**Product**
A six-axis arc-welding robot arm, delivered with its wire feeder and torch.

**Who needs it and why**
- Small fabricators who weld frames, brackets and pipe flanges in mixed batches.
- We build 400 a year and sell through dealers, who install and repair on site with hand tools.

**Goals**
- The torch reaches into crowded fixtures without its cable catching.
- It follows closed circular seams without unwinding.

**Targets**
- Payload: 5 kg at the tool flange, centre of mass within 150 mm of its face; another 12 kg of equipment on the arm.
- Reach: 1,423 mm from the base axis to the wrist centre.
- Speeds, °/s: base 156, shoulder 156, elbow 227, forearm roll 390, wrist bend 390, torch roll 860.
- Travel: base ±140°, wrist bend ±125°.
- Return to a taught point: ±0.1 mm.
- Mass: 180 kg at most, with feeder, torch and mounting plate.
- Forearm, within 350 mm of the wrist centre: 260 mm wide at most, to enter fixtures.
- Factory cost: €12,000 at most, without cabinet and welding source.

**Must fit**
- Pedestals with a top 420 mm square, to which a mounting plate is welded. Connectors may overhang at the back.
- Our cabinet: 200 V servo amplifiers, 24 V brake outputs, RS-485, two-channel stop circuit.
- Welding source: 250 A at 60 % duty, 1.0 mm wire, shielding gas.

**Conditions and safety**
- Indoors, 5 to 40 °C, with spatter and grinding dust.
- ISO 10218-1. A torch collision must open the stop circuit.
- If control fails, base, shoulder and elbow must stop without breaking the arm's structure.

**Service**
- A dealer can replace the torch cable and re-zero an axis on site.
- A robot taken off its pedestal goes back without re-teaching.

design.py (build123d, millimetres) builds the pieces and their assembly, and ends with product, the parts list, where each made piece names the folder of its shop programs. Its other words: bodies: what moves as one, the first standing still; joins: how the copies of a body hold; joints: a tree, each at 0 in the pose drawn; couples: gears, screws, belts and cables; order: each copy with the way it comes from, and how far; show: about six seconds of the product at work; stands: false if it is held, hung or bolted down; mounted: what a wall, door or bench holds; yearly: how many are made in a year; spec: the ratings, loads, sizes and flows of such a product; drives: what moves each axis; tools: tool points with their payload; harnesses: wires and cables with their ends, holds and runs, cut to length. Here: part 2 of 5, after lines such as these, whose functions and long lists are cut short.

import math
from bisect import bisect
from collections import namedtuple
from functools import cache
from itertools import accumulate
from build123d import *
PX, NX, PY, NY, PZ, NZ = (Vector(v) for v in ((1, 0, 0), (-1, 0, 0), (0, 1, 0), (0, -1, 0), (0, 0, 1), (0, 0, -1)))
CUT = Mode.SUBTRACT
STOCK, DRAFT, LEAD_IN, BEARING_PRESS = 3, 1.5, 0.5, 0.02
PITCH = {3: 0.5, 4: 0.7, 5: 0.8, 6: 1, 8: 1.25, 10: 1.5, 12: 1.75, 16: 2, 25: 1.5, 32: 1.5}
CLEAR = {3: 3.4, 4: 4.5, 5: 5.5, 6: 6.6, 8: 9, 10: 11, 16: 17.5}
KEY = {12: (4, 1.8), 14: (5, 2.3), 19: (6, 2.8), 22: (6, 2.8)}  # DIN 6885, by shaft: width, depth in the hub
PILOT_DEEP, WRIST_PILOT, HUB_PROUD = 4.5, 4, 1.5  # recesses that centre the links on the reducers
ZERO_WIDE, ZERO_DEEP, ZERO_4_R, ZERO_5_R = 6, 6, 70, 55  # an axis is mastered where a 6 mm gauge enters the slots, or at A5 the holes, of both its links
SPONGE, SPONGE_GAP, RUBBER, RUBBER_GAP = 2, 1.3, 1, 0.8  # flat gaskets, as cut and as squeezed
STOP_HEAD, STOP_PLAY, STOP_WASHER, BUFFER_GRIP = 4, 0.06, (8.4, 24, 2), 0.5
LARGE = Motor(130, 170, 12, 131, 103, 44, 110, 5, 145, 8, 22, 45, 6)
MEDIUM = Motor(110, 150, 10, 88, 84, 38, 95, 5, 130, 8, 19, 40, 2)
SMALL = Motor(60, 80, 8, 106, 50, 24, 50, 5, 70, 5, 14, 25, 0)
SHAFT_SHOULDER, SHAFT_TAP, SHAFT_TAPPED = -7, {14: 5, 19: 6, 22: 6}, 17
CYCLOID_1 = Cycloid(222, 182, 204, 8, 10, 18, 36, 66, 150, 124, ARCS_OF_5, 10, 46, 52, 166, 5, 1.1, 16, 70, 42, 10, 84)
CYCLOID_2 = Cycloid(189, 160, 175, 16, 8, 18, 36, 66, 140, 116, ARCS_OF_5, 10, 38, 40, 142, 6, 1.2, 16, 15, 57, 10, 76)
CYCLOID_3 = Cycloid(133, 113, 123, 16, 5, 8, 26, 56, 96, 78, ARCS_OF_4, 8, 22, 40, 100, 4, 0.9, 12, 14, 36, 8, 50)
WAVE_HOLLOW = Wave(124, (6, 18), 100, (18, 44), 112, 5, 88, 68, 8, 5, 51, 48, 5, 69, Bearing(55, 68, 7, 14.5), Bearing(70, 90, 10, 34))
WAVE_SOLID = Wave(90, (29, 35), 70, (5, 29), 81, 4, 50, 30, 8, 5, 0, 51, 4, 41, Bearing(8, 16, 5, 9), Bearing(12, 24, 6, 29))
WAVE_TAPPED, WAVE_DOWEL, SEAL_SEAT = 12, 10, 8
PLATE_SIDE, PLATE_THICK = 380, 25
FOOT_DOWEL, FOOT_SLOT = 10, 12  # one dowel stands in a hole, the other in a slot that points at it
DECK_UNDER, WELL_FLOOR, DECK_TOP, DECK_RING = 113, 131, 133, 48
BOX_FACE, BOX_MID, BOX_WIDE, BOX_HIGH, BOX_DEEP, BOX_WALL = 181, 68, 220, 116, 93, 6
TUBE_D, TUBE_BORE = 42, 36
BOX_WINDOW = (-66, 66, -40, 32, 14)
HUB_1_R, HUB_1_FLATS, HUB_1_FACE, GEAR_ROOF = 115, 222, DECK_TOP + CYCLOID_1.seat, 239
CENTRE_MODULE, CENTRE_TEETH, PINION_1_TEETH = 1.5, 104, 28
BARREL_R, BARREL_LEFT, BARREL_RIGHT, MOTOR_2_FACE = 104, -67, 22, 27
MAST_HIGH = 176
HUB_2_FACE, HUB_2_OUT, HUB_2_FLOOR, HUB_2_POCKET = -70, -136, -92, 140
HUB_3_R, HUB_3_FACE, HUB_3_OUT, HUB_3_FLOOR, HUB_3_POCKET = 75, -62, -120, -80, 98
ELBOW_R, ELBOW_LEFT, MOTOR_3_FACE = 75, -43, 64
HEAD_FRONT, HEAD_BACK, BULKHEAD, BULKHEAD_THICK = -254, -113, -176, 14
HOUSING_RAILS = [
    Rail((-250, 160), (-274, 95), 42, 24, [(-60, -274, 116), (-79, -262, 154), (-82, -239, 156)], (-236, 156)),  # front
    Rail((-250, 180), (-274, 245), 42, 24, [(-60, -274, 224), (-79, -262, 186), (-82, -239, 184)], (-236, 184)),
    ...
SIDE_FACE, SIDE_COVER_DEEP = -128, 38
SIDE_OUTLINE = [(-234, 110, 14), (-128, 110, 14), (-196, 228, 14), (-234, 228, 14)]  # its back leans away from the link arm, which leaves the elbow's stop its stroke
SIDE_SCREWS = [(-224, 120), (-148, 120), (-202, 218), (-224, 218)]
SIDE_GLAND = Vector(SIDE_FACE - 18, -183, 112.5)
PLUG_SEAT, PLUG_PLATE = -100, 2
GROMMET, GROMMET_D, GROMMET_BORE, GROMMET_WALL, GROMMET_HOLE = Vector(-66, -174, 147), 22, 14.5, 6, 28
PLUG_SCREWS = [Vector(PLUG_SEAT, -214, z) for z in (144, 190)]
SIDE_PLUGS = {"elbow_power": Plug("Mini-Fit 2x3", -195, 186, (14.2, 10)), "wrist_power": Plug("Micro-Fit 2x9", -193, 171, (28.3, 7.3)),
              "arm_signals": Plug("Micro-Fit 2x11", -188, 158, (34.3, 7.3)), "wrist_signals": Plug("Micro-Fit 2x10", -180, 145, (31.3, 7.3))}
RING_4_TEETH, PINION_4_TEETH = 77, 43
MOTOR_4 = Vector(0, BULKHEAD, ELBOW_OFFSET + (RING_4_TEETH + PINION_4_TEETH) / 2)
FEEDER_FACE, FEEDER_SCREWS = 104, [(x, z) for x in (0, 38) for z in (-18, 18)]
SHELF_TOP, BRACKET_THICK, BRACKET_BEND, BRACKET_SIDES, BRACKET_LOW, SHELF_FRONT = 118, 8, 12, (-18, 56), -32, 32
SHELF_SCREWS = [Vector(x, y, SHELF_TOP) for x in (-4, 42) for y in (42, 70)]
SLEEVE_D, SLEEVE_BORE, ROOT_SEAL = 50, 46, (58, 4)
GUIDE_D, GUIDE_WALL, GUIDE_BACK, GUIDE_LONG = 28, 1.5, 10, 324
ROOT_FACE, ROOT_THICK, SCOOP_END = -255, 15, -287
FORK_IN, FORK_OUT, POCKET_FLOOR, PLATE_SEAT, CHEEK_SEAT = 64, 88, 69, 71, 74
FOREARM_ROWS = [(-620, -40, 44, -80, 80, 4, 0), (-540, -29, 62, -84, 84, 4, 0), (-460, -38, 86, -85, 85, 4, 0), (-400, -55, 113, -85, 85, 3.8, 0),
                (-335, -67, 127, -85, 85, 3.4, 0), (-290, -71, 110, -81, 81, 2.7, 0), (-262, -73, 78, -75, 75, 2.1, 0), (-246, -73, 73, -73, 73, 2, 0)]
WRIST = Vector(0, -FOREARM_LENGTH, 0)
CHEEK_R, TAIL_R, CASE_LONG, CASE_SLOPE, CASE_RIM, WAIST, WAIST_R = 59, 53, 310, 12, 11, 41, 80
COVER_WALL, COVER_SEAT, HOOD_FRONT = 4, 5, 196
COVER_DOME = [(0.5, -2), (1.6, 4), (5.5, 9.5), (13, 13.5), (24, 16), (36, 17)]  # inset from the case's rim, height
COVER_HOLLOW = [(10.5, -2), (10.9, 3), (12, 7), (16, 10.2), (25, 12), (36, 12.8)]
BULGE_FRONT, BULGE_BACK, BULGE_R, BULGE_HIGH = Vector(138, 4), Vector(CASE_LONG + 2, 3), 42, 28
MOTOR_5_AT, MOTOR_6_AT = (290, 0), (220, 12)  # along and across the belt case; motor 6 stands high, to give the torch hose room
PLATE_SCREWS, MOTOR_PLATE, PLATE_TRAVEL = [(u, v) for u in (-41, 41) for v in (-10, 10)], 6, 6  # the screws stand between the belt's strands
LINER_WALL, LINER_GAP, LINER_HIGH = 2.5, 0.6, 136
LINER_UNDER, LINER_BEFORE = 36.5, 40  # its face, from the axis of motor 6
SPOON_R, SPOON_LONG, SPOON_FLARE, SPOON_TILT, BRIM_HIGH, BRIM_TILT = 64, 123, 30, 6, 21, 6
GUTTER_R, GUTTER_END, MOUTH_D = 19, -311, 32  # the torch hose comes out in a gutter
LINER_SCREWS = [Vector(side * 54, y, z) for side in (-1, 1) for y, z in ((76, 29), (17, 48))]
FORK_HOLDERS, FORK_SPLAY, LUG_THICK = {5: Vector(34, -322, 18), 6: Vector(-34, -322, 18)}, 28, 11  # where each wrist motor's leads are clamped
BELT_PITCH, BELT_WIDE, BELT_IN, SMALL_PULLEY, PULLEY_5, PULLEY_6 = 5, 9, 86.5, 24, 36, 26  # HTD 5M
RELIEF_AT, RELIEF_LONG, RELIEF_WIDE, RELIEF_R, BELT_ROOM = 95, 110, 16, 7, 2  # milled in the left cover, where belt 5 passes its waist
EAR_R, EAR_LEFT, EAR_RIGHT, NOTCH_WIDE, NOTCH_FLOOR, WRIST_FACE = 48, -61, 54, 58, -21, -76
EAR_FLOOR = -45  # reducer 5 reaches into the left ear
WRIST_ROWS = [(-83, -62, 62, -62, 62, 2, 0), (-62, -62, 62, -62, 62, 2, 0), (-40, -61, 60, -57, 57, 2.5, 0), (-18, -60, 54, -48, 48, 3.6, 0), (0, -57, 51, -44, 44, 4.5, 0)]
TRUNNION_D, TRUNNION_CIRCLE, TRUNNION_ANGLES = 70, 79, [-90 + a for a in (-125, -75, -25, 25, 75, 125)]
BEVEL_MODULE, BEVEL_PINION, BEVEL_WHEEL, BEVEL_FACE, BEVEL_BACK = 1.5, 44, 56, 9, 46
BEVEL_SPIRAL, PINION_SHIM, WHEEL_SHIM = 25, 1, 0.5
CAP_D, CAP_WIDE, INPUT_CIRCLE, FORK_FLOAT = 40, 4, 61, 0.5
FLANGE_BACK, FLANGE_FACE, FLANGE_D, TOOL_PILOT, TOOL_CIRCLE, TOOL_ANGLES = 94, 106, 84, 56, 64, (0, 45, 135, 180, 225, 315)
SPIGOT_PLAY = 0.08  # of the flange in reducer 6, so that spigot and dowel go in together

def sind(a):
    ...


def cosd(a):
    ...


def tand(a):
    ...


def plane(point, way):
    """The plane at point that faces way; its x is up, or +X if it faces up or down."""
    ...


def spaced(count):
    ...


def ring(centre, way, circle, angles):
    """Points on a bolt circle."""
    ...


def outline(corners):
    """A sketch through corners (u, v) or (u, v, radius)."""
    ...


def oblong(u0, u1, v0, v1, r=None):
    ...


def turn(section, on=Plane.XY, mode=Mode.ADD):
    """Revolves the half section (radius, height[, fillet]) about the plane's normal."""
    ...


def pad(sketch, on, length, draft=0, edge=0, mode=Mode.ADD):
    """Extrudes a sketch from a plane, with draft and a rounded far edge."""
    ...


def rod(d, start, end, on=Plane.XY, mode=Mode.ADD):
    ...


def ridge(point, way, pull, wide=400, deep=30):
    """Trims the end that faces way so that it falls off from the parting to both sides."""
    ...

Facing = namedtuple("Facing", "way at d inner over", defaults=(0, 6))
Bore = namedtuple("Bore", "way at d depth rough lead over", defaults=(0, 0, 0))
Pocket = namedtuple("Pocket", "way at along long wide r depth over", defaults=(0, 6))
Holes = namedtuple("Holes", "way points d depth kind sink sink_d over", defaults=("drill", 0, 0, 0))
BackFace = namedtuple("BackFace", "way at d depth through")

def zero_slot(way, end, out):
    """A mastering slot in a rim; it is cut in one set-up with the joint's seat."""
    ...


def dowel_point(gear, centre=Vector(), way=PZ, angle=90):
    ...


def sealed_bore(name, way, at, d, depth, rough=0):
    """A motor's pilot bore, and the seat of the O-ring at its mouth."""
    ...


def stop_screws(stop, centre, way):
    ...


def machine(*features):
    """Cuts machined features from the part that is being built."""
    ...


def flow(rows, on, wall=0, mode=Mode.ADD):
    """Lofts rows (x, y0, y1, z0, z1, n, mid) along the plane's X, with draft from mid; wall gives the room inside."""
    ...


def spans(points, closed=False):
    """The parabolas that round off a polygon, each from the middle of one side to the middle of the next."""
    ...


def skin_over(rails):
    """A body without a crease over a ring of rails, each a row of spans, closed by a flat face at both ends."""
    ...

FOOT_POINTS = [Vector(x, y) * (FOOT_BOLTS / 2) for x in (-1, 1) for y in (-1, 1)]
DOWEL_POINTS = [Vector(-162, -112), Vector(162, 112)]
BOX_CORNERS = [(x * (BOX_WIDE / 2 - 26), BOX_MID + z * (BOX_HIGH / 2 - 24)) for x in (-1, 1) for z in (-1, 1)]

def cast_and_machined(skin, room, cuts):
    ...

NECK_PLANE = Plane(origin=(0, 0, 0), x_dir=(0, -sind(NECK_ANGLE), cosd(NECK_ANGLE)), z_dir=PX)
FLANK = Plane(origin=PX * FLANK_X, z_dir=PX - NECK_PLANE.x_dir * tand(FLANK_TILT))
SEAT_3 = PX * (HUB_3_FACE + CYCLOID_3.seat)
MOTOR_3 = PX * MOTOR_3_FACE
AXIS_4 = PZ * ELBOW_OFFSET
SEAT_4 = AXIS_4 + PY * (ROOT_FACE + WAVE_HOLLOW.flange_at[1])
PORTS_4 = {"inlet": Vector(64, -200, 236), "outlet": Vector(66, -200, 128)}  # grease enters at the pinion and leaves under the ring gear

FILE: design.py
HOUSING_CUTS = dict(
    seat_3=Facing(PX, MOTOR_3, MEDIUM.corner + 3),
    **sealed_bore(3, PX, MOTOR_3, MEDIUM.pilot, 16, MEDIUM.pilot - 2 * STOCK),
    motor_3=Holes(PX, ring(MOTOR_3, PX, MEDIUM.circle, spaced(4)), 8, 17, "tap"),
    plugs=Holes(PX, ring(MOTOR_3, PX, 128, (90, 270)), 10, 24, "tap"),
    **{f"{name}_4": Holes(PX, [port], 10, 13, "tap", 0, 14, 14) for name, port in PORTS_4.items()},
    **{f"{name}_way_4": Holes(PX, [port], 10 - PITCH[10], port.X - 14) for name, port in PORTS_4.items()},
    barrel_face=Bore(NX, PX * (ELBOW_LEFT - 10), 2 * ELBOW_R + 4, 10, CYCLOID_3.spigot - 2 * STOCK),
    zero_3=zero_slot(NX, Vector(ELBOW_LEFT, ELBOW_R - 4), PY),
    flange_room=Bore(NX, PX * ELBOW_LEFT, CYCLOID_3.flange + 2, SEAT_3.X - ELBOW_LEFT, CYCLOID_3.spigot - 2 * STOCK, LEAD_IN),
    spigot_3=Bore(NX, SEAT_3, CYCLOID_3.spigot, 33, CYCLOID_3.spigot - 2 * STOCK, 1),
    case_3=Holes(NX, ring(SEAT_3, PX, CYCLOID_3.circle, spaced(CYCLOID_3.count)), 5, 14, "tap"),
    side_face=Facing(NX, Vector(SIDE_FACE + SPONGE_GAP, -184, 166), 170),
    grommet=Holes(NX, [GROMMET], GROMMET_D, GROMMET_HOLE, "flat", over=1),
    side_screws=Holes(NX, [Vector(SIDE_FACE + SPONGE_GAP, y, z) for y, z in SIDE_SCREWS], 4, 10, "tap"),
    plug_plate=Holes(NX, PLUG_SCREWS, 5, 10, "tap", 0, 22, 4),
    front=Facing(NY, AXIS_4 + PY * HEAD_FRONT, 190, 80),
    zero_4=zero_slot(NY, AXIS_4 + Vector(ZERO_4_R, HEAD_FRONT), PX),
    flange_4=Bore(NY, AXIS_4 + PY * HEAD_FRONT, WAVE_HOLLOW.flange + 2, SEAT_4.Y - HEAD_FRONT, WAVE_HOLLOW.spigot - 2 * STOCK, LEAD_IN),
    floor_4=Facing(NY, AXIS_4 + PY * (BULKHEAD - BULKHEAD_THICK), WAVE_HOLLOW.spigot - 2 * STOCK - 1, over=4),
    spigot_4=Bore(NY, SEAT_4, WAVE_HOLLOW.spigot, BULKHEAD - BULKHEAD_THICK - SEAT_4.Y, WAVE_HOLLOW.spigot - 2 * STOCK, LEAD_IN),
    sleeve=Bore(NY, AXIS_4 + PY * (BULKHEAD - BULKHEAD_THICK), SLEEVE_D, BULKHEAD_THICK + 4, lead=LEAD_IN),
    case_4=Holes(NY, ring(SEAT_4, PY, WAVE_HOLLOW.circle, spaced(8)), 5, 10, "tap"),
    seat_4=Pocket(PY, Vector(0, BULKHEAD, 202), PZ, 124, 66, 11, over=4),
    feeder_face=Facing(PY, Vector(19, FEEDER_FACE, 0), 110),
    feeder=Holes(PY, [Vector(x, FEEDER_FACE, z) for x, z in FEEDER_SCREWS], 8, 18, "tap"),
    **sealed_bore(4, PY, MOTOR_4, SMALL.pilot, 33),
    motor_4=Holes(PY, ring(MOTOR_4, PY, SMALL.circle, spaced(4)), 5, 10, "tap"))


def on_flank(point):
    return point - PX * ((point - FLANK.origin).dot(FLANK.z_dir) / FLANK.z_dir.X)


def housing_rail(k):
    """The spans of a rail; it leaves the parting with draft to both sides."""
    before, rail, after = (HOUSING_RAILS[(k + step) % len(HOUSING_RAILS)] for step in (-1, 0, 1))
    parting, flank = Vector(0, *rail.parting), on_flank(Vector(0, *rail.flank))
    lean = (Vector(0, *after.parting) - Vector(0, *before.parting)).normalized().cross(PX) * tand(2 * DRAFT)
    right = (flank, flank + (on_flank(parting) - flank) * (0.9 * rail.right / flank.X), parting + (PX + lean) * rail.right, parting)
    return [right, *spans([parting, parting + (NX + lean) * rail.left, *map(Vector, rail.corners), Vector(SIDE_FACE - STOCK, *rail.rim)])]


@cache
def housing_skin():
    """Neck, head and side box in one blend, with the elbow barrel, the pads and the stop lugs."""
    with BuildPart() as skin:
        skin_over([housing_rail(k) for k in range(len(HOUSING_RAILS))])
        ridge(AXIS_4 + PY * (HEAD_FRONT - 4.5), NY, PX)
        turn([(0, ELBOW_LEFT - STOCK), (ELBOW_R, ELBOW_LEFT - STOCK), (ELBOW_R + 1.5, -2), (77, 20), (75.5, MOTOR_3_FACE + STOCK), (0, MOTOR_3_FACE + STOCK)], plane((0, 0, 0), PX))
        for reach in BRACKET_SIDES:
            pad(oblong(72, FEEDER_FACE + 4, -32, 32, 5), Plane.YZ, reach, DRAFT, 2)
        pad(outline([(86, -22, 8), (178, 12, 8), (178, 52, 8), (108, 56, 8), (86, 30, 8)]), NECK_PLANE.offset(40), 38, DRAFT, 3)  # raised pad on the neck
        for angle, back in ((35, -1), (84, 1)):  # stop lugs, each with a ramp behind it
            pad(outline([(66, -10 * back, 4), (99, -10 * back, 4), (99, 12 * back, 4), (58, 34 * back, 4)]), Plane(origin=(-8, 0, 0), x_dir=(0, -sind(angle), cosd(angle)), z_dir=NX), 44, DRAFT, 2)
        for length, low in ((44, -108), (-14, -108), (-30, -94)):  # stepped pad
            pad(oblong(-14 - low / 36, 14 + low / 36, low, -66, 4), Plane.YZ, length, DRAFT, 2)
    return skin.part


def offset_outline(corners, by):
    with BuildSketch() as sketch:
        add(outline(corners))
        offset(amount=by)
    return sketch.sketch


SIDE_ROOM = [(-227, 117, 30), (-140, 117, 18), (-194, 211, 18), (-227, 211, 18)]


@cache
def housing_room():
    """Gear rooms of axes 3 and 4, the closed side box, and the room that joins the neck and the back of the head."""
    left = GROMMET.X + GROMMET_WALL
    with BuildPart() as room:
        flow([(88, -67, 80, -26, 62, 4, 0), (130, -45, 74, -27, 66, 4, 0), (170, -20, 64, -34, 66, 3.5, 0), (198, -10, 50, -46, 60, 3.5, 0), (218, -8, 22, -46, 52, 3, 0)], NECK_PLANE, 8)
        pad(outline([(left, 138, 14), (58, 138, 14), (58, 232, 30), (36, 266, 10), (-36, 266, 10), (left, 230, 30)]), Plane.XZ.offset(-BULKHEAD - STOCK), -100)
        pad(outline(SIDE_ROOM), Plane.YZ.offset(GROMMET.X), SIDE_FACE - 30 - GROMMET.X)
        for post in PLUG_SCREWS:
            pad(oblong(post.Y - 28, post.Y + 8, post.Z - 8, post.Z + 8, 6), Plane.YZ.offset(left), PLUG_SEAT - STOCK - left, DRAFT, mode=CUT)
        r = CYCLOID_3.spigot / 2 - STOCK
        turn([(0, ELBOW_LEFT - 30), (r - 1, ELBOW_LEFT - 30), (r, ELBOW_LEFT - STOCK), (r, -4), (78, -4, 10), (78, 40, 10), (MEDIUM.pilot / 2 - STOCK, 54),
              (MEDIUM.pilot / 2 - STOCK, MOTOR_3_FACE + STOCK), (MEDIUM.pilot / 2 - 4, MOTOR_3_FACE + 30), (0, MOTOR_3_FACE + 30)], plane((0, 0, 0), PX))
        for screw in HOUSING_CUTS["motor_3"].points:
            rod(20, -30, 0, plane(screw, PX), CUT)
        rod(WAVE_HOLLOW.spigot - 2 * STOCK, HEAD_FRONT - 50, BULKHEAD - BULKHEAD_THICK - STOCK, plane(AXIS_4, PY))
    return room.part


def make_arm_housing():
    return cast_and_machined(housing_skin(), housing_room(), HOUSING_CUTS)


SIDE_COVER_CUTS = dict(
    face=Facing(PX, Vector(SIDE_FACE, -184, 166), 170),
    screws=Holes(NX, [Vector(SIDE_FACE - SIDE_COVER_DEEP, y, z) for y, z in SIDE_SCREWS], CLEAR[4], SIDE_COVER_DEEP + 0.5, "drill", 16, 8),
    gland=Holes(NZ, [SIDE_GLAND], 25, 13, "tap", 0, 34, 4))


@cache
def side_cover_skin():
    with BuildPart() as skin:
        pad(outline(SIDE_OUTLINE), Plane.YZ.offset(SIDE_FACE + 2), -SIDE_COVER_DEEP - 2, DRAFT, 7)
    return skin.part


@cache
def side_cover_room():
    with BuildPart() as room:
        pad(outline([(u, max(v, 120), r) for u, v, r in SIDE_ROOM]), Plane.YZ.offset(SIDE_FACE + 2), COVER_WALL - SIDE_COVER_DEEP - 2, 2, 3)
    return room.part


def make_side_cover():
    return cast_and_machined(side_cover_skin(), side_cover_room(), SIDE_COVER_CUTS)


def gasket(outside, inside, screws, d, thick):
    with BuildPart() as sheet:
        with BuildSketch():
            add(outside)
            add(inside, mode=CUT)
            with Locations(screws):
                Circle(CLEAR[d] / 2, mode=CUT)
        extrude(amount=thick)
    return sheet.part


def make_side_gasket():
    return gasket(offset_outline(SIDE_OUTLINE, -0.5), outline(SIDE_ROOM), SIDE_SCREWS, 4, SPONGE)


# ================================================================ forearm
CASE_WAY = Vector(0, cosd(CASE_SLOPE), sind(CASE_SLOPE))
CASE_PLANE = Plane(origin=WRIST, x_dir=CASE_WAY, z_dir=PX)
LINER_RISE = Vector(0, sind(SPOON_TILT), cosd(SPOON_TILT))
LINER = Plane(origin=CASE_PLANE.from_local_coords(MOTOR_6_AT) - LINER_RISE * (SPOON_R + LINER_UNDER), x_dir=PX, z_dir=LINER_RISE)  # its y is the axis of the liner's spoon
SEAT_5 = WRIST + PX * (EAR_FLOOR - WAVE_SOLID.flange_at[0])
COVER_SCREWS = [(-38, -38), (-38, 38), (100, 51.5), (215, 49.5), (CASE_LONG + 38, 28.5), (CASE_LONG + 38, -28.5), *((u, CASE_RIM / 2 - WAIST) for u in (215, 100))]


def in_case(u, v, x):
    return CASE_PLANE.from_local_coords((u, v, x))


def belt_outline(r0, r1, long):
    """Two circles, long apart, and their tangents."""
    a = math.degrees(math.acos((r0 - r1) / long))
    near, far = Vector(r0 * cosd(a), r0 * sind(a)), Vector(long + r1 * cosd(a), r1 * sind(a))
    with BuildSketch() as sketch:
        with BuildLine():
            ThreePointArc(near, (-r0, 0), (near.X, -near.Y))
            Line((near.X, -near.Y), (far.X, -far.Y))
            ThreePointArc((far.X, -far.Y), (long + r1, 0), far)
            Line(far, near)
        make_face()
    return sketch.sketch


def case_outline(inset):
    """Round cheek and round tail, straight on top and drawn in to a waist underneath."""
    cheek, tail, a = CHEEK_R - inset, TAIL_R - inset, math.degrees(math.acos((CHEEK_R - TAIL_R) / CASE_LONG))
    front, back = (math.degrees(math.acos((WAIST + WAIST_R) / (r + WAIST_R))) for r in (CHEEK_R, TAIL_R))
    with BuildSketch() as sketch:
        with BuildLine():
            top = Line((CASE_LONG + tail * cosd(a), tail * sind(a)), (cheek * cosd(a), cheek * sind(a)))
            nose = ThreePointArc(top @ 1, (-cheek, 0), (cheek * sind(front), -cheek * cosd(front)))
            rise = RadiusArc(nose @ 1, ((CHEEK_R + WAIST_R) * sind(front), inset - WAIST), WAIST_R + inset)
            waist = Line(rise @ 1, (CASE_LONG - (TAIL_R + WAIST_R) * sind(back), inset - WAIST))
            fall = RadiusArc(waist @ 1, (CASE_LONG - tail * sind(back), -tail * cosd(back)), WAIST_R + inset)
            ThreePointArc(fall @ 1, (CASE_LONG + tail, 0), top @ 0)
        make_face()
    return sketch.sketch


def case_cuts(name, way, motor):
    side = way.X
    return {f"face_{name}": Pocket(way, in_case(CASE_LONG / 2, 0, side * FORK_OUT), CASE_WAY, CASE_LONG + 136, 136, 41),
            f"cover_{name}": Holes(way, [in_case(u, v, side * FORK_OUT) for u, v in COVER_SCREWS], 4, 10, "tap"),
            f"seat_{name}": Pocket(way, in_case(*motor, side * PLATE_SEAT), CASE_WAY, 102 + PLATE_TRAVEL, 64, 15, over=20),
            f"window_{name}": Pocket(way, in_case(*motor, side * PLATE_SEAT), CASE_WAY, 68, 62, 7, 9, 0),
            f"plate_{name}": Holes(way, [in_case(motor[0] + u, motor[1] + v, side * PLATE_SEAT) for u, v in PLATE_SCREWS], 4, 10, "tap")}


FOREARM_CUTS = dict(
    **case_cuts(6, PX, MOTOR_6_AT),
    bearing_face=Bore(PX, WRIST + PX * (CHEEK_SEAT + 3), 94, 3, 84),
    bearing=Bore(PX, WRIST + PX * CHEEK_SEAT, 90 - BEARING_PRESS, 11, 84, LEAD_IN),
    **case_cuts(5, NX, MOTOR_5_AT),
    gear_face=Bore(NX, SEAT_5 + NX * 3, 94, 3, 64),
    spigot=Bore(NX, SEAT_5, WAVE_SOLID.spigot, 11, 64, LEAD_IN),
    case=Holes(NX, ring(SEAT_5, PX, WAVE_SOLID.circle, spaced(8)), 4, 13, "tap"),
    zero_5=Holes(NX, [WRIST + Vector(-FORK_OUT, -ZERO_5_R)], ZERO_WIDE, FORK_OUT - FORK_IN + 1, "ream"),
    root=Facing(PY, PY * (ROOT_FACE - 0.5), 170, WAVE_HOLLOW.output + 12, 9),  # 1.5 clear of the heads of the reducer's screws
    collar=Facing(PY, PY * (ROOT_FACE + WRIST_PILOT), WAVE_HOLLOW.output + 20),
    zero_4=zero_slot(PY, Vector(ZERO_4_R, ROOT_FACE - 0.5), PX),
    pilot=Bore(PY, PY * (ROOT_FACE + WRIST_PILOT), WAVE_HOLLOW.output, WRIST_PILOT, lead=LEAD_IN),
    dowel=Holes(PY, [dowel_point(WAVE_HOLLOW, PY * ROOT_FACE, PY)], WAVE_HOLLOW.dowel, WAVE_DOWEL / 2, "ream"),
    passage=Bore(PY, PY * ROOT_FACE, SLEEVE_D + 2, ROOT_THICK + 4, lead=LEAD_IN),
    screw_face=BackFace(PY, PY * (ROOT_FACE - ROOT_THICK), 80, 5, SLEEVE_D + 2),
    root_screws=Holes(PY, ring(PY * ROOT_FACE, PY, WAVE_HOLLOW.out_circle, spaced(8)), CLEAR[5], ROOT_THICK + 3),
    lugs=Holes(-LINER_RISE, [LINER.from_local_coords(p) for p in LINER_SCREWS], 4, LUG_THICK + 3, "tap"),
    holders=Holes(NZ, list(FORK_HOLDERS.values()), 6, LUG_THICK + 3, "tap"))


@cache
def forearm_skin():
    """The body, from its round root to the fork, and the two belt cases."""
    with BuildPart() as skin:
        flow(FOREARM_ROWS, Plane.YZ)
        ridge(PY * (ROOT_FACE + 7.5), PY, PX)
        for side in (-1, 1):
            pad(case_outline(-2), CASE_PLANE, side * (FORK_OUT + STOCK), 1.2)
        for side, (u, v) in ((-1, MOTOR_5_AT), (1, MOTOR_6_AT)):
            with BuildPart(mode=Mode.PRIVATE) as pocket:
                pad(case_outline(CASE_RIM - 0.5), CASE_PLANE.offset(side * (FORK_OUT + 4)), -side * (FORK_OUT + 4 - POCKET_FLOOR), DRAFT, 3)
                turn([(0, 66), (66, 66), (58, CHEEK_SEAT + 2), (0, CHEEK_SEAT + 2)], plane(WRIST, PX * side), CUT)
                pad(oblong(u - 58, u + 70, -70, 70), CASE_PLANE.offset(side * 66), side * (PLATE_SEAT + 2 - 66), 20, mode=CUT)
            add(pocket.part, mode=CUT)
    return skin.part


def scoop_outline(inset):
    half, end = FORK_IN - inset, SCOOP_END - inset
    return outline([(-half, -720), (half, -720), (half, end, half - 2), (-half, end, half - 2)])


@cache
def forearm_room():
    """The gap of the fork, the scoop under it, and the motors' room under the hood."""
    with BuildPart() as room:
        pad(scoop_outline(0), Plane.XY.offset(-110), 150)
        pad(outline([(-90, -10), (200, -36), (330, -36, 8), (330, 46, 12), (HOOD_FRONT, 48, 3), (HOOD_FRONT, 110), (-70, 110)]), CASE_PLANE.offset(-FORK_IN), 2 * FORK_IN)
        rod(88, -340, ROOT_FACE - ROOT_THICK - 2, plane((0, 0, 0), PY))
        rod(84, 0, 80, plane(WRIST, PX))
        rod(64, 0, 80, plane(WRIST, NX))
        for taps in (FOREARM_CUTS["lugs"], FOREARM_CUTS["holders"]):  # lugs on the cheeks
            for point in taps.points:
                r = taps.d + 2
                pad(oblong(-r, 45, -r, r, r - 0.5), Plane(origin=point, x_dir=PX * point.X, z_dir=-taps.way), LUG_THICK, mode=CUT)
    return room.part


def make_forearm():
    return cast_and_machined(forearm_skin(), forearm_room(), FOREARM_CUTS)


BRIM = Plane(origin=PZ * BRIM_HIGH, x_dir=PX, z_dir=(0, sind(BRIM_TILT), cosd(BRIM_TILT)))
GUTTER = Plane(LINER.location.inverse() * plane(PY * GUTTER_END, NY).location)


@cache
def liner_hollow(grow=0):
    """What lies under the liner: a spoon that flares toward the wrist, its brim, the hose's gutter and the screws' pockets."""
    r, flare, front = SPOON_R + grow, SPOON_FLARE - grow, grow - LINER_BEFORE
    with BuildPart() as hollow:
        with BuildSketch(Plane.YZ):
            with BuildLine():
                end = Bezier((SPOON_LONG + grow, 0), (SPOON_LONG + grow, -r), (0, -r), weights=[1, cosd(45), 1])
                barrel = Line(end @ 1, (front + flare, -r))
                mouth = JernArc(barrel @ 1, barrel % 1, flare, 90 - DRAFT)
                wall = Line(mouth @ 1, mouth @ 1 + (mouth % 1) * 140)
                Polyline(wall @ 1, (-100, (wall @ 1).Y), (-100, 0), end @ 0)
            make_face()
        revolve(axis=Axis.Y)
        pad(oblong(-140, 140, -90, 190), BRIM.offset(grow), -90)
        pad(belt_outline(GUTTER_R + grow, GUTTER_R + grow + 2, 44).rotate(Axis.Z, 180), GUTTER.offset(-grow), 100)
        for point in LINER_SCREWS:
            turn([(0, grow), (4.3 + grow, grow), (5.3 + grow, -45), (0, -45)], plane(point + NZ * LINER_WALL, PZ))
    return hollow.part


LINER_HOLES = Holes(NZ, [p + NZ * LINER_WALL for p in LINER_SCREWS], CLEAR[4], LINER_WALL, "flat")
LINER_EYE = Holes(NY, [GUTTER.origin], MOUTH_D + 0.8, 6, "flat", over=3)  # it carries the guide tube's mouth


def make_scoop_liner():
    """It closes the motors' room against spatter."""
    outer, inner = liner_hollow(LINER_WALL), liner_hollow()
    with BuildPart() as liner:
        add(outer)
        add(inner, mode=CUT)
        pad(scoop_outline(LINER_GAP), Plane(origin=NY * (LINER.origin.Y + 1.2)), LINER_HIGH, 0.6, mode=Mode.INTERSECT)
        machine(LINER_HOLES, LINER_EYE)
    return liner.part

# The right belt cover has hand 1; the left one, hand -1, is its mirror image with a relief for the belt.
def belt_cover_cuts(hand):
    points = [Vector(u, hand * v, COVER_SEAT) for u, v in COVER_SCREWS]
    relief = Pocket(NZ, Vector(RELIEF_AT, WAIST - CASE_RIM - RELIEF_WIDE / 2), PX, RELIEF_LONG, RELIEF_WIDE, RELIEF_R, BELT_IN + BELT_WIDE + BELT_ROOM - FORK_OUT, 0)
    return dict(face=Pocket(NZ, Vector(CASE_LONG / 2, 0), PX, CASE_LONG + 136, 136, 41),
                **({"belt_relief": relief} if hand < 0 else {}),
                scallops=Holes(PZ, [p + Vector(p.X - min(max(p.X, 0), CASE_LONG), p.Y).normalized() * 3 for p in points], 14, 0, "flat", over=12),
                screws=Holes(PZ, points, CLEAR[4], COVER_SEAT + 0.5))


def dome(rows, wall=0):
    """A vault over the belt case, and the round-nosed bulge over its rear."""
    add(Solid.make_loft([Pos(0, 0, high) * case_outline(inset).wire() for inset, high in rows]))
    r, long = BULGE_R - wall, (BULGE_BACK - BULGE_FRONT).length
    with BuildPart(mode=Mode.PRIVATE) as bulge:
        with BuildSketch():
            with Locations((long / 2, 0)):
                SlotCenterToCenter(long, 2 * r)
            split(bisect_by=Plane.XZ, keep=Keep.BOTTOM)
        revolve(axis=Axis.X, revolution_arc=180)
        split(bisect_by=Plane.XY.offset(BULGE_R - BULGE_HIGH + 7))
    add(Plane(origin=BULGE_FRONT + PZ * (BULGE_HIGH - BULGE_R), x_dir=BULGE_BACK - BULGE_FRONT).location * bulge.part)


@cache
def belt_cover_skin(hand):
    with BuildPart() as skin:
        dome(COVER_DOME)
        if hand < 0:
            mirror(about=Plane.XZ, mode=Mode.REPLACE)
    return skin.part


@cache
def belt_cover_room(hand):
    with BuildPart() as room:
        dome(COVER_HOLLOW, COVER_WALL)
        if hand < 0:
            mirror(about=Plane.XZ, mode=Mode.REPLACE)
    return room.part


def make_belt_cover(hand):
    return cast_and_machined(belt_cover_skin(hand), belt_cover_room(hand), belt_cover_cuts(hand))


# ================================================================ wrist body
WRIST_CUTS = dict(
    face=Facing(NY, PY * WRIST_FACE, 150),
    zero_6=zero_slot(NY, Vector(0, WRIST_FACE, -58), NZ),
    spigot=Bore(NY, PY * WRIST_FACE, WAVE_HOLLOW.spigot, 27, 76, LEAD_IN),
    wheel_room=Bore(NY, PY * (WRIST_FACE + 27), 89, 20, 76),
    tooth_room=Bore(NY, PY * (WRIST_FACE + 47), 81, 4, over=5),
    sleeve=Bore(NY, PY * (WRIST_FACE + 51), SLEEVE_D, 9, lead=LEAD_IN),
    case=Holes(NY, ring(PY * WRIST_FACE, PY, WAVE_HOLLOW.circle, spaced(8)), 5, 10, "tap"),
    notch=Pocket(PY, PY * (EAR_R + 1), PZ, 150, NOTCH_WIDE, 11, EAR_R + 1 - NOTCH_FLOOR, 0),
    right=Facing(PX, PX * EAR_RIGHT, 2 * EAR_R + 4, over=9),
    trunnion=Bore(PX, PX * EAR_RIGHT, TRUNNION_D, 21, lead=LEAD_IN),
    cap=Bore(PX, PX * (EAR_RIGHT - 21), CAP_D, 6, lead=LEAD_IN),
    trunnion_screws=Holes(PX, ring(PX * EAR_RIGHT, PX, TRUNNION_CIRCLE, TRUNNION_ANGLES), 4, 10, "tap"),
    left=Facing(NX, PX * (EAR_LEFT - 1.5), 2 * EAR_R + 4),
    gear_room=Bore(NX, PX * (EAR_LEFT - 1.5), WAVE_SOLID.spigot + 3, EAR_FLOOR - WRIST_PILOT - EAR_LEFT + 1.5),
    pilot=Bore(NX, PX * (EAR_FLOOR - WRIST_PILOT), WAVE_SOLID.output, WRIST_PILOT, lead=LEAD_IN),
    dowel=Holes(NX, [dowel_point(WAVE_SOLID, PX * EAR_FLOOR, PX, -90)], WAVE_SOLID.dowel, WAVE_DOWEL / 2, "ream"),
    zero_5=Holes(NX, [Vector(EAR_LEFT - 1, -ZERO_5_R)], ZERO_WIDE, 5, "ream", over=2),
    ear_screws=Holes(NX, ring(PX * EAR_FLOOR, PX, WAVE_SOLID.out_circle, spaced(WAVE_SOLID.out_count)), CLEAR[5], 18),
    oil_plugs=Holes(PZ, [Vector(40, 0, EAR_R + 2), Vector(0, -43, 60)], 6, 18, "tap"))


@cache
def wrist_skin():
    with BuildPart() as ears:
        rod(2 * EAR_R, EAR_LEFT - 8, EAR_RIGHT + 4, plane((0, 0, 0), PX))
        ridge(PX * (EAR_RIGHT + STOCK), PX, PZ)
    with BuildPart() as notch:
        pad(outline([(70, -70), (70, 70), (-52, 70), (NOTCH_FLOOR + 1, 43, 6), (NOTCH_FLOOR + 3, 0), (NOTCH_FLOOR + 1, -43, 6), (-52, -70)]), Plane.YZ.offset(-NOTCH_WIDE / 2), NOTCH_WIDE)
        pad(outline([(side * (NOTCH_WIDE / 2 - STOCK + abs(z) * tand(DRAFT)), side * z) for side in (1, -1) for z in (-70, 0, 70)]), Plane.XZ.offset(-80), 160, mode=Mode.INTERSECT)
    with BuildPart() as skin:
        flow(WRIST_ROWS, Plane(origin=(0, 0, 0), x_dir=PY, z_dir=NZ))
        add(ears.part)
        ridge(PY * (WRIST_FACE - 4), NY, PZ)
        ridge(PX * (EAR_LEFT - 5), NX, PZ)
        add(notch.part, mode=CUT)
    return skin.part


@cache
def wrist_room():
    with BuildPart() as room:
        rod(76, WRIST_FACE - 50, WRIST_FACE + 42, plane((0, 0, 0), PY))
    return room.part


def make_wrist_body():
    return cast_and_machined(wrist_skin(), wrist_room(), WRIST_CUTS)


# ================================================================ plate, connector box, brackets
PLATE_CUTS = dict(
    bolts=Holes(PZ, FOOT_POINTS, 16, PLATE_THICK + 4, "tap"),
    dowels=Holes(PZ, DOWEL_POINTS, FOOT_DOWEL, PLATE_THICK + 1, "ream"))


def make_pedestal_plate():
    with BuildPart() as plate:
        pad(oblong(-PLATE_SIDE / 2, PLATE_SIDE / 2, -PLATE_SIDE / 2, PLATE_SIDE / 2), Plane.XY, -PLATE_THICK)
        machine(*PLATE_CUTS.values())
    return plate.part


BOX = Plane(origin=(0, BOX_FACE + RUBBER_GAP, BOX_MID), x_dir=NX, z_dir=PY)
LID_THICK, BOX_FLOOR, SPACER_HIGH, SOCKET_DEEP, SOCKET_FLANGE = 4, 8, 10, 14, 4.5
LID_SCREWS = [(x * (BOX_WIDE / 2 - 7), y * (BOX_HIGH / 2 - 7)) for x in (-1, 1) for y in (-1, 1)]
POWER_SOCKET, POWER_WINDOW, DATA_SOCKET, DATA_HOLE = (-74, 0), (35, 82), (-30, 0), 20.2
SOCKET_SCREWS = [(POWER_SOCKET[0] + x, y) for x in (-16, 16) for y in (-51.5, 51.5)]  # size 16B housing
BOARD_AT, BOARD_SIZE, BOARD_THICK = (42, 0), (104, 84), 1.6
BOARD_HOLES = [(x * (BOARD_SIZE[0] / 2 - 5), y * (BOARD_SIZE[1] / 2 - 5)) for x in (-1, 1) for y in (-1, 1)]
SPACER_POINTS = [(BOARD_AT[0] + x, BOARD_AT[1] + y) for x, y in BOARD_HOLES]
BOX_CUTS = dict(
    back=Pocket(NZ, Vector(), PX, BOX_WIDE + 30, BOX_HIGH + 30, 41),
    rim=Pocket(PZ, PZ * BOX_DEEP, PX, BOX_WIDE + 30, BOX_HIGH + 30, 41),
    screws=Holes(PZ, [Vector(x, z - BOX_MID, BOX_FLOOR) for x, z in BOX_CORNERS], CLEAR[6], BOX_FLOOR + 1, "drill", 0, 14, 3),
    earth=Holes(PZ, [Vector(-82, 0, BOX_FLOOR)], 6, BOX_FLOOR + 2, "tap", 0, 16, 3),
    lid=Holes(PZ, [Vector(x, y, BOX_DEEP) for x, y in LID_SCREWS], 4, 10, "tap"))


@cache
def box_skin():
    with BuildPart() as skin:
        pad(oblong(-BOX_WIDE / 2, BOX_WIDE / 2, -BOX_HIGH / 2, BOX_HIGH / 2, 6), Plane.XY.offset(BOX_DEEP + 2), -BOX_DEEP - 4, 1.2)
    return skin.part


@cache
def box_room():
    x, y = BOX_WIDE / 2 - BOX_WALL, BOX_HIGH / 2 - BOX_WALL
    with BuildPart() as room:
        pad(oblong(-x, x, -y, y, 20), Plane.XY.offset(BOX_DEEP + 2), BOX_FLOOR - BOX_DEEP - 0.5, DRAFT, 5)
        pad(oblong(*BOX_WINDOW), Plane.XY.offset(BOX_FLOOR + 2), -BOX_FLOOR - 4, 2)
    return room.part


def make_connector_box():
    return cast_and_machined(box_skin(), box_room(), BOX_CUTS)


def make_box_gasket():
    x, y = BOX_WIDE / 2 - 16, BOX_HIGH / 2 - 8
    return gasket(oblong(-x, x, -y, y, 10), oblong(*BOX_WINDOW), [(u, z - BOX_MID) for u, z in BOX_CORNERS], 6, RUBBER)


def make_lid_gasket():
    x, y = BOX_WIDE / 2, BOX_HIGH / 2
    return gasket(oblong(-x, x, -y, y, 6), oblong(BOX_WALL - x, x - BOX_WALL, BOX_WALL - y, y - BOX_WALL, 20), LID_SCREWS, 4, SPONGE)


def make_connector_plate(tapped=True):
    with BuildPart() as plate:
        with BuildSketch():
            RectangleRounded(BOX_WIDE, BOX_HIGH, 6)
            with Locations(POWER_SOCKET):
                RectangleRounded(*POWER_WINDOW, 3, mode=CUT)
            with Locations(DATA_SOCKET):
                Circle(DATA_HOLE / 2, mode=CUT)
            with Locations(LID_SCREWS):
                Circle(CLEAR[4] / 2, mode=CUT)
        extrude(amount=LID_THICK)
        if tapped:
            machine(*LID_TAPS)
    return plate.part


LID_TAPS = [Holes(PZ, [Vector(x, y, LID_THICK) for x, y in points], d, LID_THICK + 2, "tap") for points, d in ((SOCKET_SCREWS, 4), (SPACER_POINTS, 3))]


def make_resolver_board():
    with BuildPart() as board:
        with BuildSketch():
            Rectangle(*BOARD_SIZE)
            with Locations(BOARD_HOLES):
                Circle(1.6, mode=CUT)
        extrude(amount=BOARD_THICK)
    return board.part


def make_plug_plate():
    with BuildPart() as plate:
        with BuildSketch():
            add(outline([(-220, 136, 4), (-153, 136, 4), (-188, 197, 6), (-220, 197, 6)]))
            for plug in SIDE_PLUGS.values():
                with Locations((plug.row, plug.high)):
                    Rectangle(*plug.window, mode=CUT)
            with Locations([(p.Y, p.Z) for p in PLUG_SCREWS]):
                Circle(CLEAR[5] / 2, mode=CUT)
        extrude(amount=PLUG_PLATE)
    return plate.part


def make_feeder_bracket():
    t, back, under = BRACKET_THICK, FEEDER_FACE + BRACKET_THICK, SHELF_TOP - BRACKET_THICK
    with BuildPart() as bracket:
        pad(outline([(FEEDER_FACE, BRACKET_LOW), (back, BRACKET_LOW), (back, SHELF_TOP, BRACKET_BEND + t), (SHELF_FRONT, SHELF_TOP), (SHELF_FRONT, under),
                     (FEEDER_FACE, under, BRACKET_BEND)]), Plane.YZ.offset(BRACKET_SIDES[0]), BRACKET_SIDES[1] - BRACKET_SIDES[0])
        machine(Holes(PY, [Vector(x, back, z) for x, z in FEEDER_SCREWS], CLEAR[8], t + 1), Holes(PZ, SHELF_SCREWS, CLEAR[6], t + 1))
    return bracket.part


MOTOR_PLATE_TAPS = Holes(PZ, ring(PZ * MOTOR_PLATE, PZ, SMALL.circle, spaced(4)), 5, MOTOR_PLATE + 2, "tap")


def make_motor_plate(tapped=True):
    with BuildPart() as plate:
        with BuildSketch():
            RectangleRounded(100, 62, 14)
            Circle(SMALL.pilot / 2 + 0.15, mode=CUT)
            with Locations(PLATE_SCREWS):
                SlotCenterToCenter(PLATE_TRAVEL, CLEAR[4], mode=CUT)
        extrude(amount=MOTOR_PLATE)
        if tapped:
            machine(MOTOR_PLATE_TAPS)
    return plate.part


# ================================================================ turned pieces and gears
# A turned piece is its outside and its bore, each a list of (diameter, from, to) along z; a pair of diameters is a taper.
Turned = namedtuple("Turned", "outside bore edge", defaults=((), LEAD_IN))
BACKLASH, GROUND_BACKLASH = 0.06, 0.025  # off each tooth, in modules: teeth left as hardened, and ground ones (the base's gears and those in the bought reducers)
Teeth = namedtuple("Teeth", "module count start end shift backlash", defaults=(0, BACKLASH))


def contour(steps, edge, inside=False):
    """(radius, z) along the steps, with the ends and all outer corners chamfered, and a cone that leads onto each press seat."""
    raw = []
    for d, start, end in steps:
        for point in zip((v / 2 for v in (d if isinstance(d, tuple) else (d, d))), (start, end)):
            if not raw or point != raw[-1]:
                raw.append(point)
    side, points = -1 if inside else 1, []
    for before, (r, z), after in zip([(raw[0][0] - 9 * side, raw[0][1]), *raw], raw, [*raw[1:], (raw[-1][0] - 9 * side, raw[-1][1])]):
        if r and before[1] == z and (r - before[0]) * side > 1.5 * edge:
            points += [(r - side * edge, z), (r, z + edge)]
        elif r and after[1] == z and (r - after[0]) * side > 1.5 * edge:
            points += [(r, z - edge), (r - side * edge, z)]
        elif not inside and any(p[1] == z and 0 < p[0] - r < edge for p in (before, after)):
            points.append((r, z + (1 if before[1] == z else -1)))
        else:
            points.append((r, z))
    return points


def lathe(shape):
    outside = contour(shape.outside, shape.edge)
    inside = contour(shape.bore, shape.edge, True) if shape.bore else [(0, outside[0][1]), (0, outside[-1][1])]
    turn([*outside, *inside[::-1]])


def half_tooth(module, count, shift, r, backlash):
    """Half the angle of an involute tooth at radius r, in radians."""
    involute = lambda a: math.tan(a) - a
    base = module * count / 2 * cosd(20)
    return (math.pi / 2 + 2 * shift * tand(20) - backlash) / count + involute(math.radians(20)) - involute(math.acos(min(base / r, 1)))


def gear_outline(module, count, shift=0, phase=0, backlash=BACKLASH):
    """Involute teeth, 20 degrees; a tooth points to +X, or a gap if phase is a half."""
    tip, root = module * (count / 2 + shift + 1), module * (count / 2 + shift - 1.25)
    low = max(root, module * count / 2 * cosd(20))
    spot = lambda k, r, side: Vector(r, 0).rotate(Axis.Z, (k + phase) * 360 / count + side * math.degrees(half_tooth(module, count, shift, r, backlash)))
    edges = []
    for k in range(count):
        for side in (-1, 1):
            edges.append(Edge.make_three_point_arc(*(spot(k, r, side) for r in (low, (low + tip) / 2, tip))))
            if low > root:
                edges.append(Edge.make_line(spot(k, root, side), spot(k, low, side)))
        edges += [Edge.make_line(spot(k, tip, -1), spot(k, tip, 1)), Edge.make_line(spot(k, root, 1), spot(k + 1, root, -1))]
    return Sketch([Face(Wire.combine(edges)[0])])


def hob(teeth, phase=0):
    with BuildSketch() as gaps:
        Circle(teeth.module * (teeth.count / 2 + 3))
        add(gear_outline(teeth.module, teeth.count, teeth.shift, phase, teeth.backlash), mode=CUT)
    extrude(Plane.XY.offset(teeth.start) * gaps.sketch, teeth.end - teeth.start, dir=PZ, mode=CUT)


def tip_d(teeth):
    return teeth.module * (teeth.count + 2 + 2 * teeth.shift)


def keyway(shaft, start, end):
    wide, deep = KEY[shaft]
    pad(oblong(0, shaft / 2 + deep, -wide / 2, wide / 2), Plane.XY.offset(start), end - start, mode=CUT)


def key(shaft, start, end, mode=Mode.ADD):
    wide, deep = KEY[shaft]
    top = shaft / 2 + deep - 0.3
    pad(oblong(-wide / 2, wide / 2, start, end, wide / 2 - 0.1), Plane.YZ.offset(top - wide), wide, mode=mode)


# Pinions are drawn from their motor's flange face, with the shaft toward -z. A centre bolt draws each against the shaft's shoulder or end
Pinion = namedtuple("Pinion", "shape teeth shaft keyed bolt washer")
TEETH_1 = Teeth(CENTRE_MODULE, PINION_1_TEETH, -LARGE.shaft_long - 1, -28, backlash=GROUND_BACKLASH)
TEETH_2 = Teeth(1, CYCLOID_2.sun, HUB_2_FACE - MOTOR_2_FACE + 1, HUB_2_FACE - MOTOR_2_FACE + 12, 0.3)
TEETH_3 = Teeth(1, CYCLOID_3.sun, HUB_3_FACE - MOTOR_3_FACE + 1, HUB_3_FACE - MOTOR_3_FACE + 12, 0.3)
TEETH_4 = Teeth(1, PINION_4_TEETH, -30, -20)
KEYED = {1: (TEETH_1.start, SHAFT_SHOULDER), 2: (4 - LARGE.shaft_long, -15), 3: (4 - MEDIUM.shaft_long, -10), 4: (-SMALL.shaft_long - 1, SHAFT_SHOULDER)}
PINION_1 = Pinion(Turned([(tip_d(TEETH_1), TEETH_1.start, TEETH_1.end), (37, TEETH_1.end, SHAFT_SHOULDER)], [(22, *KEYED[1])]), TEETH_1, 22, KEYED[1], 16, (6.4, 28, 3))
PINION_2 = Pinion(Turned([(tip_d(TEETH_2), TEETH_2.start, TEETH_2.end), (13, TEETH_2.end, -71), (20, -71, -63), ((20, 35), -63, -55), (35, -55, KEYED[2][1])],
                         [(0, TEETH_2.start, -LARGE.shaft_long), (22, -LARGE.shaft_long, KEYED[2][1])]), TEETH_2, 22, KEYED[2], 65, None)
PINION_3 = Pinion(Turned([(tip_d(TEETH_3), TEETH_3.start, TEETH_3.end), (12, TEETH_3.end, -100), (20, -100, -57), ((20, 32), -57, -50), (32, -50, KEYED[3][1])],
                         [(0, TEETH_3.start, -MEDIUM.shaft_long), (19, -MEDIUM.shaft_long, KEYED[3][1])]), TEETH_3, 19, KEYED[3], 100, None)
PINION_4 = Pinion(Turned([(tip_d(TEETH_4), TEETH_4.start, TEETH_4.end), (28, TEETH_4.end, SHAFT_SHOULDER)], [(22, TEETH_4.start, KEYED[4][0]), (14, *KEYED[4])]),
                  TEETH_4, 14, KEYED[4], 12, (5.3, 20, 2))


def pinion_holes(pinion):
    """In a long pinion: the hole for its bolt, drilled from both ends, and the one in which the keyway runs out."""
    hub, tip, floor = pinion.shape.outside[-1][0], pinion.teeth.start, pinion.shape.bore[-1][1]
    if pinion.washer:
        return []
    return [*(Holes(way, [PZ * z], CLEAR[SHAFT_TAP[pinion.shaft]], (floor - tip) / 2 + 2) for way, z in ((NZ, tip), (PZ, floor))),
            Holes(PX, [Vector(hub / 2, 0, pinion.keyed[0])], 7, (hub - pinion.shaft) / 2 + 1)]


def bolt_seat(pinion):
    return pinion.keyed[0] - pinion.washer[2] if pinion.washer else pinion.teeth.start


def make_pinion(pinion):
    with BuildPart() as gear:
        lathe(pinion.shape)
        hob(pinion.teeth)
        keyway(pinion.shaft, *pinion.keyed)
        machine(*pinion_holes(pinion))
    return gear.part


BACK_1 = DECK_TOP + CYCLOID_1.high
CENTRE_SMALL = Teeth(1, CYCLOID_1.sun, BACK_1 + 1, BACK_1 + 11, backlash=GROUND_BACKLASH)
CENTRE_LARGE = Teeth(CENTRE_MODULE, CENTRE_TEETH, GEAR_ROOF - 14, GEAR_ROOF - 4, backlash=GROUND_BACKLASH)
WHEEL_SEAT = 56  # 0.07 tight, both ground: it holds 210 N m, the motor gives 59
LOWER_JOURNAL = 49.99  # 50 g6: it slides into the 6810 bearing that sits in reducer 1
CENTRE_WHEEL = Turned([(tip_d(CENTRE_LARGE), CENTRE_LARGE.start, CENTRE_LARGE.end)], [(WHEEL_SEAT, CENTRE_LARGE.start, CENTRE_LARGE.end)])
CENTRE_GEAR = Turned([(LOWER_JOURNAL, BACK_1 - 7, BACK_1), (54, BACK_1, CENTRE_SMALL.start), (tip_d(CENTRE_SMALL), CENTRE_SMALL.start, CENTRE_SMALL.end),
                      (64, CENTRE_SMALL.end, CENTRE_LARGE.start), (WHEEL_SEAT + 0.07, CENTRE_LARGE.start, CENTRE_LARGE.end), (54, CENTRE_LARGE.end, GEAR_ROOF),
                      (50, GEAR_ROOF, GEAR_ROOF + 6.5)], [(TUBE_D + 1, BACK_1 - 7, GEAR_ROOF + 6.5)], 0.3)


def make_centre_gear():
    with BuildPart() as gear:
        lathe(CENTRE_GEAR)
        hob(CENTRE_SMALL)
    return gear.part


def make_centre_wheel():
    with BuildPart() as gear:
        lathe(CENTRE_WHEEL)
        hob(CENTRE_LARGE)
    return gear.part


RING_TEETH = Teeth(1, RING_4_TEETH, 0, 10)
RING_GEAR = Turned([(tip_d(RING_TEETH), 0, 10)], [(54, 0, 10)], 0.3)
RING_HOLES = Holes(PZ, ring(PZ * 10, PZ, INPUT_CIRCLE, spaced(6)), CLEAR[3], 11)


def make_ring_gear():
    with BuildPart() as gear:
        lathe(RING_GEAR)
        hob(RING_TEETH)
        machine(RING_HOLES)
    return gear.part


def turned_piece(shape, *cuts):
    with BuildPart() as piece:
        lathe(shape)
        machine(*cuts)
    return piece.part


TUBE_TOP = GEAR_ROOF + 14.5
CABLE_TUBE = Turned([(48, DECK_UNDER - 3, DECK_UNDER), (TUBE_D + 0.08, DECK_UNDER, DECK_TOP), (TUBE_D - 0.1, DECK_TOP, TUBE_TOP)], [(TUBE_BORE, DECK_UNDER - 3, TUBE_TOP)], 0.8)
ARM_SLEEVE = Turned([(SLEEVE_D - 0.1, ROOT_FACE - ROOT_THICK - BULKHEAD, -BULKHEAD_THICK), (SLEEVE_D + 0.08, -BULKHEAD_THICK, 0), (55, 0, 3)],
                    [(SLEEVE_BORE, ROOT_FACE - ROOT_THICK - BULKHEAD, 3)])
SLEEVE_END, LUG_WIDE, LUG_LONG = 100, 6, 5  # a slot in the sleeve's end keeps the rotary coupling from turning
WRIST_SLEEVE = Turned([(SLEEVE_D - 0.1, -SLEEVE_END - NOTCH_FLOOR, -4), (SLEEVE_D + 0.08, -4, 0), (54, 0, 1.5)], [(SLEEVE_BORE, -SLEEVE_END - NOTCH_FLOOR, 1.5)])
SLEEVE_SLOT = Pocket(NZ, Vector(SLEEVE_BORE / 2, 0, -SLEEVE_END - NOTCH_FLOOR), PX, 16, LUG_WIDE + 0.2, 2.9, LUG_LONG + 1, 0.5)
CABLE_MAST = Turned([(32, -10, -3), (29.6, -3, 0), (44, 0, 6), (38, 6, MAST_HIGH)], [(26, -10, MAST_HIGH - 16), (32, MAST_HIGH - 16, MAST_HIGH)])


def make_cable_tube():
    return turned_piece(CABLE_TUBE)


def make_cable_mast():  # it lifts the harness's upper grip, so that a long stretch shares the twist of axis 1
    return turned_piece(CABLE_MAST)


def make_arm_sleeve():
    return turned_piece(ARM_SLEEVE)


def make_wrist_sleeve():
    return turned_piece(WRIST_SLEEVE, SLEEVE_SLOT)


# The torch hose runs in a tube of its own from the feeder into the fork; the motors' leads wind round it in the 9 mm that it leaves in the sleeve.
# A funnel leads the hose out past their clamp, and holds the tube in the forearm; its back end is pressed into a bush on the feeder. Welding at 60 % duty warms it by 25 K.
NOSE_D = 30
GUIDE_BUSH = Turned([(GUIDE_D + 5, -16, -4), (NOSE_D + 7, -4, 14)], [(GUIDE_D - 0.2, -16, -2), (GUIDE_D - 2 * GUIDE_WALL, -2, 0), (NOSE_D - 0.2, 0, 14)])
GUIDE_MOUTH = Turned([((MOUTH_D - 2, MOUTH_D), -13, -9), (MOUTH_D, -9, 14)], [(GUIDE_D - 0.16, -13, 0), (GUIDE_D - 2 * GUIDE_WALL, 0, 2), ((GUIDE_D - 2 * GUIDE_WALL, MOUTH_D - 3), 2, 14)], 0.3)


def make_guide_tube():
    return make_ring(GUIDE_D - 2 * GUIDE_WALL, GUIDE_D, GUIDE_LONG)


def make_guide_bush():
    return turned_piece(GUIDE_BUSH)


def make_guide_mouth():
    return turned_piece(GUIDE_MOUTH)


def stop_end(stop):
    return stop.free + stop.long


def stop_shape(stop):
    """Drawn from the root of the neck; the buffer is pushed onto the tip, and a washer keeps it there."""
    head = [(stop.head, -stop.seat - STOP_HEAD, -stop.seat)] if stop.head else []
    neck = [(stop.neck, 4, stop.free)] if stop.neck > stop.tip else []
    return Turned([*head, (stop.shank - STOP_PLAY, -stop.seat, 0), ((stop.neck + 3, stop.neck), 0, 4), *neck, (stop.tip, stop.free, stop_end(stop))])


def stop_holes(stop):
    back = Holes(NZ, stop_screws(stop, NZ * (stop.seat + STOP_HEAD), PZ), CLEAR[5], STOP_HEAD + 1) if stop.head else Holes(NZ, [NZ * stop.seat], 8, 16, "tap")
    return Holes(PZ, [PZ * stop_end(stop)], 8, 12, "tap"), back


def make_stop_pin(stop):
    return turned_piece(stop_shape(stop), *stop_holes(stop))


TRUNNION_FACE, TRUNNION_END, SHAFT_SEAL, CLIP_AT = FORK_IN - 1.5, 78, 63, CHEEK_SEAT + FORK_FLOAT  # the fork bearing's inner ring floats on the trunnion
TRUNNION = Turned([(TRUNNION_D - 0.03, BEVEL_BACK + 1, EAR_RIGHT), (89, EAR_RIGHT, TRUNNION_FACE), (75, TRUNNION_FACE, FORK_IN - FORK_FLOAT), (TRUNNION_D - 0.03, FORK_IN - FORK_FLOAT, CLIP_AT),
                   (67, CLIP_AT, CLIP_AT + 2.65), (TRUNNION_D - 0.03, CLIP_AT + 2.65, TRUNNION_END + 3)],
                  [(28 - BEARING_PRESS / 2, BEVEL_BACK + 1, BEVEL_BACK + 9), (24, BEVEL_BACK + 9, SHAFT_SEAL), (21, SHAFT_SEAL, TRUNNION_END - 9), (24, TRUNNION_END - 9, TRUNNION_END - 8),
                   (28 - BEARING_PRESS / 2, TRUNNION_END - 8, TRUNNION_END + 3)], 0.3)
PULLER_NOTCHES = [Pocket(PZ, way * (TRUNNION_D / 2 + 9) + PZ * FORK_IN, way, 16, 12, 3.5, 5, 0) for way in (PY, NY)]  # for two levers behind the bearing
TRUNNION_HOLES = Holes(PZ, ring(PZ * TRUNNION_FACE, PZ, TRUNNION_CIRCLE, TRUNNION_ANGLES), CLEAR[4], 10, "drill", 4, 7.5, 2)


def make_trunnion():
    return turned_piece(TRUNNION, TRUNNION_HOLES, *PULLER_NOTCHES)


BEVEL_SHAFT = Turned([(18, 34, 36), (12.01, 36, TRUNNION_END), (11.99, TRUNNION_END, 96)])
SHAFT_KEYS = [(36, 46), (84, 94)]
SHAFT_KEYWAYS = [Pocket(PX, Vector(6, 0, (start + end) / 2), PZ, end - start, 4, 1.9, 2.5, 0.5) for start, end in SHAFT_KEYS]


def make_bevel_shaft():
    return turned_piece(BEVEL_SHAFT, *SHAFT_KEYWAYS)


def make_wheel_shim():  # its thickness is picked to set the bevel wheel's mesh
    with BuildPart() as shim:
        with BuildSketch():
            Circle(35)
            Circle(27.15, mode=CUT)
            with Locations(ring(Vector(), PZ, INPUT_CIRCLE, spaced(6))):
                Circle(CLEAR[3] / 2, mode=CUT)
        extrude(amount=WHEEL_SHIM)
    return shim.part


# ================================================================ tool flange and torch
TOOL_FLANGE = Turned([(ROOT_SEAL[0] - SPIGOT_PLAY, FLANGE_BACK - 3.5, FLANGE_BACK), (FLANGE_D, FLANGE_BACK, FLANGE_FACE)],
                     [(SLEEVE_D + 2, FLANGE_BACK - 3.5, FLANGE_FACE - 4), (TOOL_PILOT, FLANGE_FACE - 4, FLANGE_FACE)])
FLANGE_CUTS = dict(
    screws=Holes(PZ, ring(PZ * FLANGE_FACE, PZ, WAVE_HOLLOW.out_circle, spaced(8)), CLEAR[5], 13, "drill", 5.5, 9.5),
    tool=Holes(PZ, ring(PZ * FLANGE_FACE, PZ, TOOL_CIRCLE, TOOL_ANGLES), 4, 14, "tap"),
    zero_6=zero_slot(PZ, Vector(4 - FLANGE_D / 2, 0, FLANGE_FACE), NX),
    drive_dowel=Holes(PZ, [dowel_point(WAVE_HOLLOW, PZ * FLANGE_FACE, PZ, -90)], WAVE_HOLLOW.dowel, 13, "ream"),
    dowel=Holes(PZ, ring(PZ * FLANGE_FACE, PZ, TOOL_CIRCLE, [90]), 4, 6, "ream"))
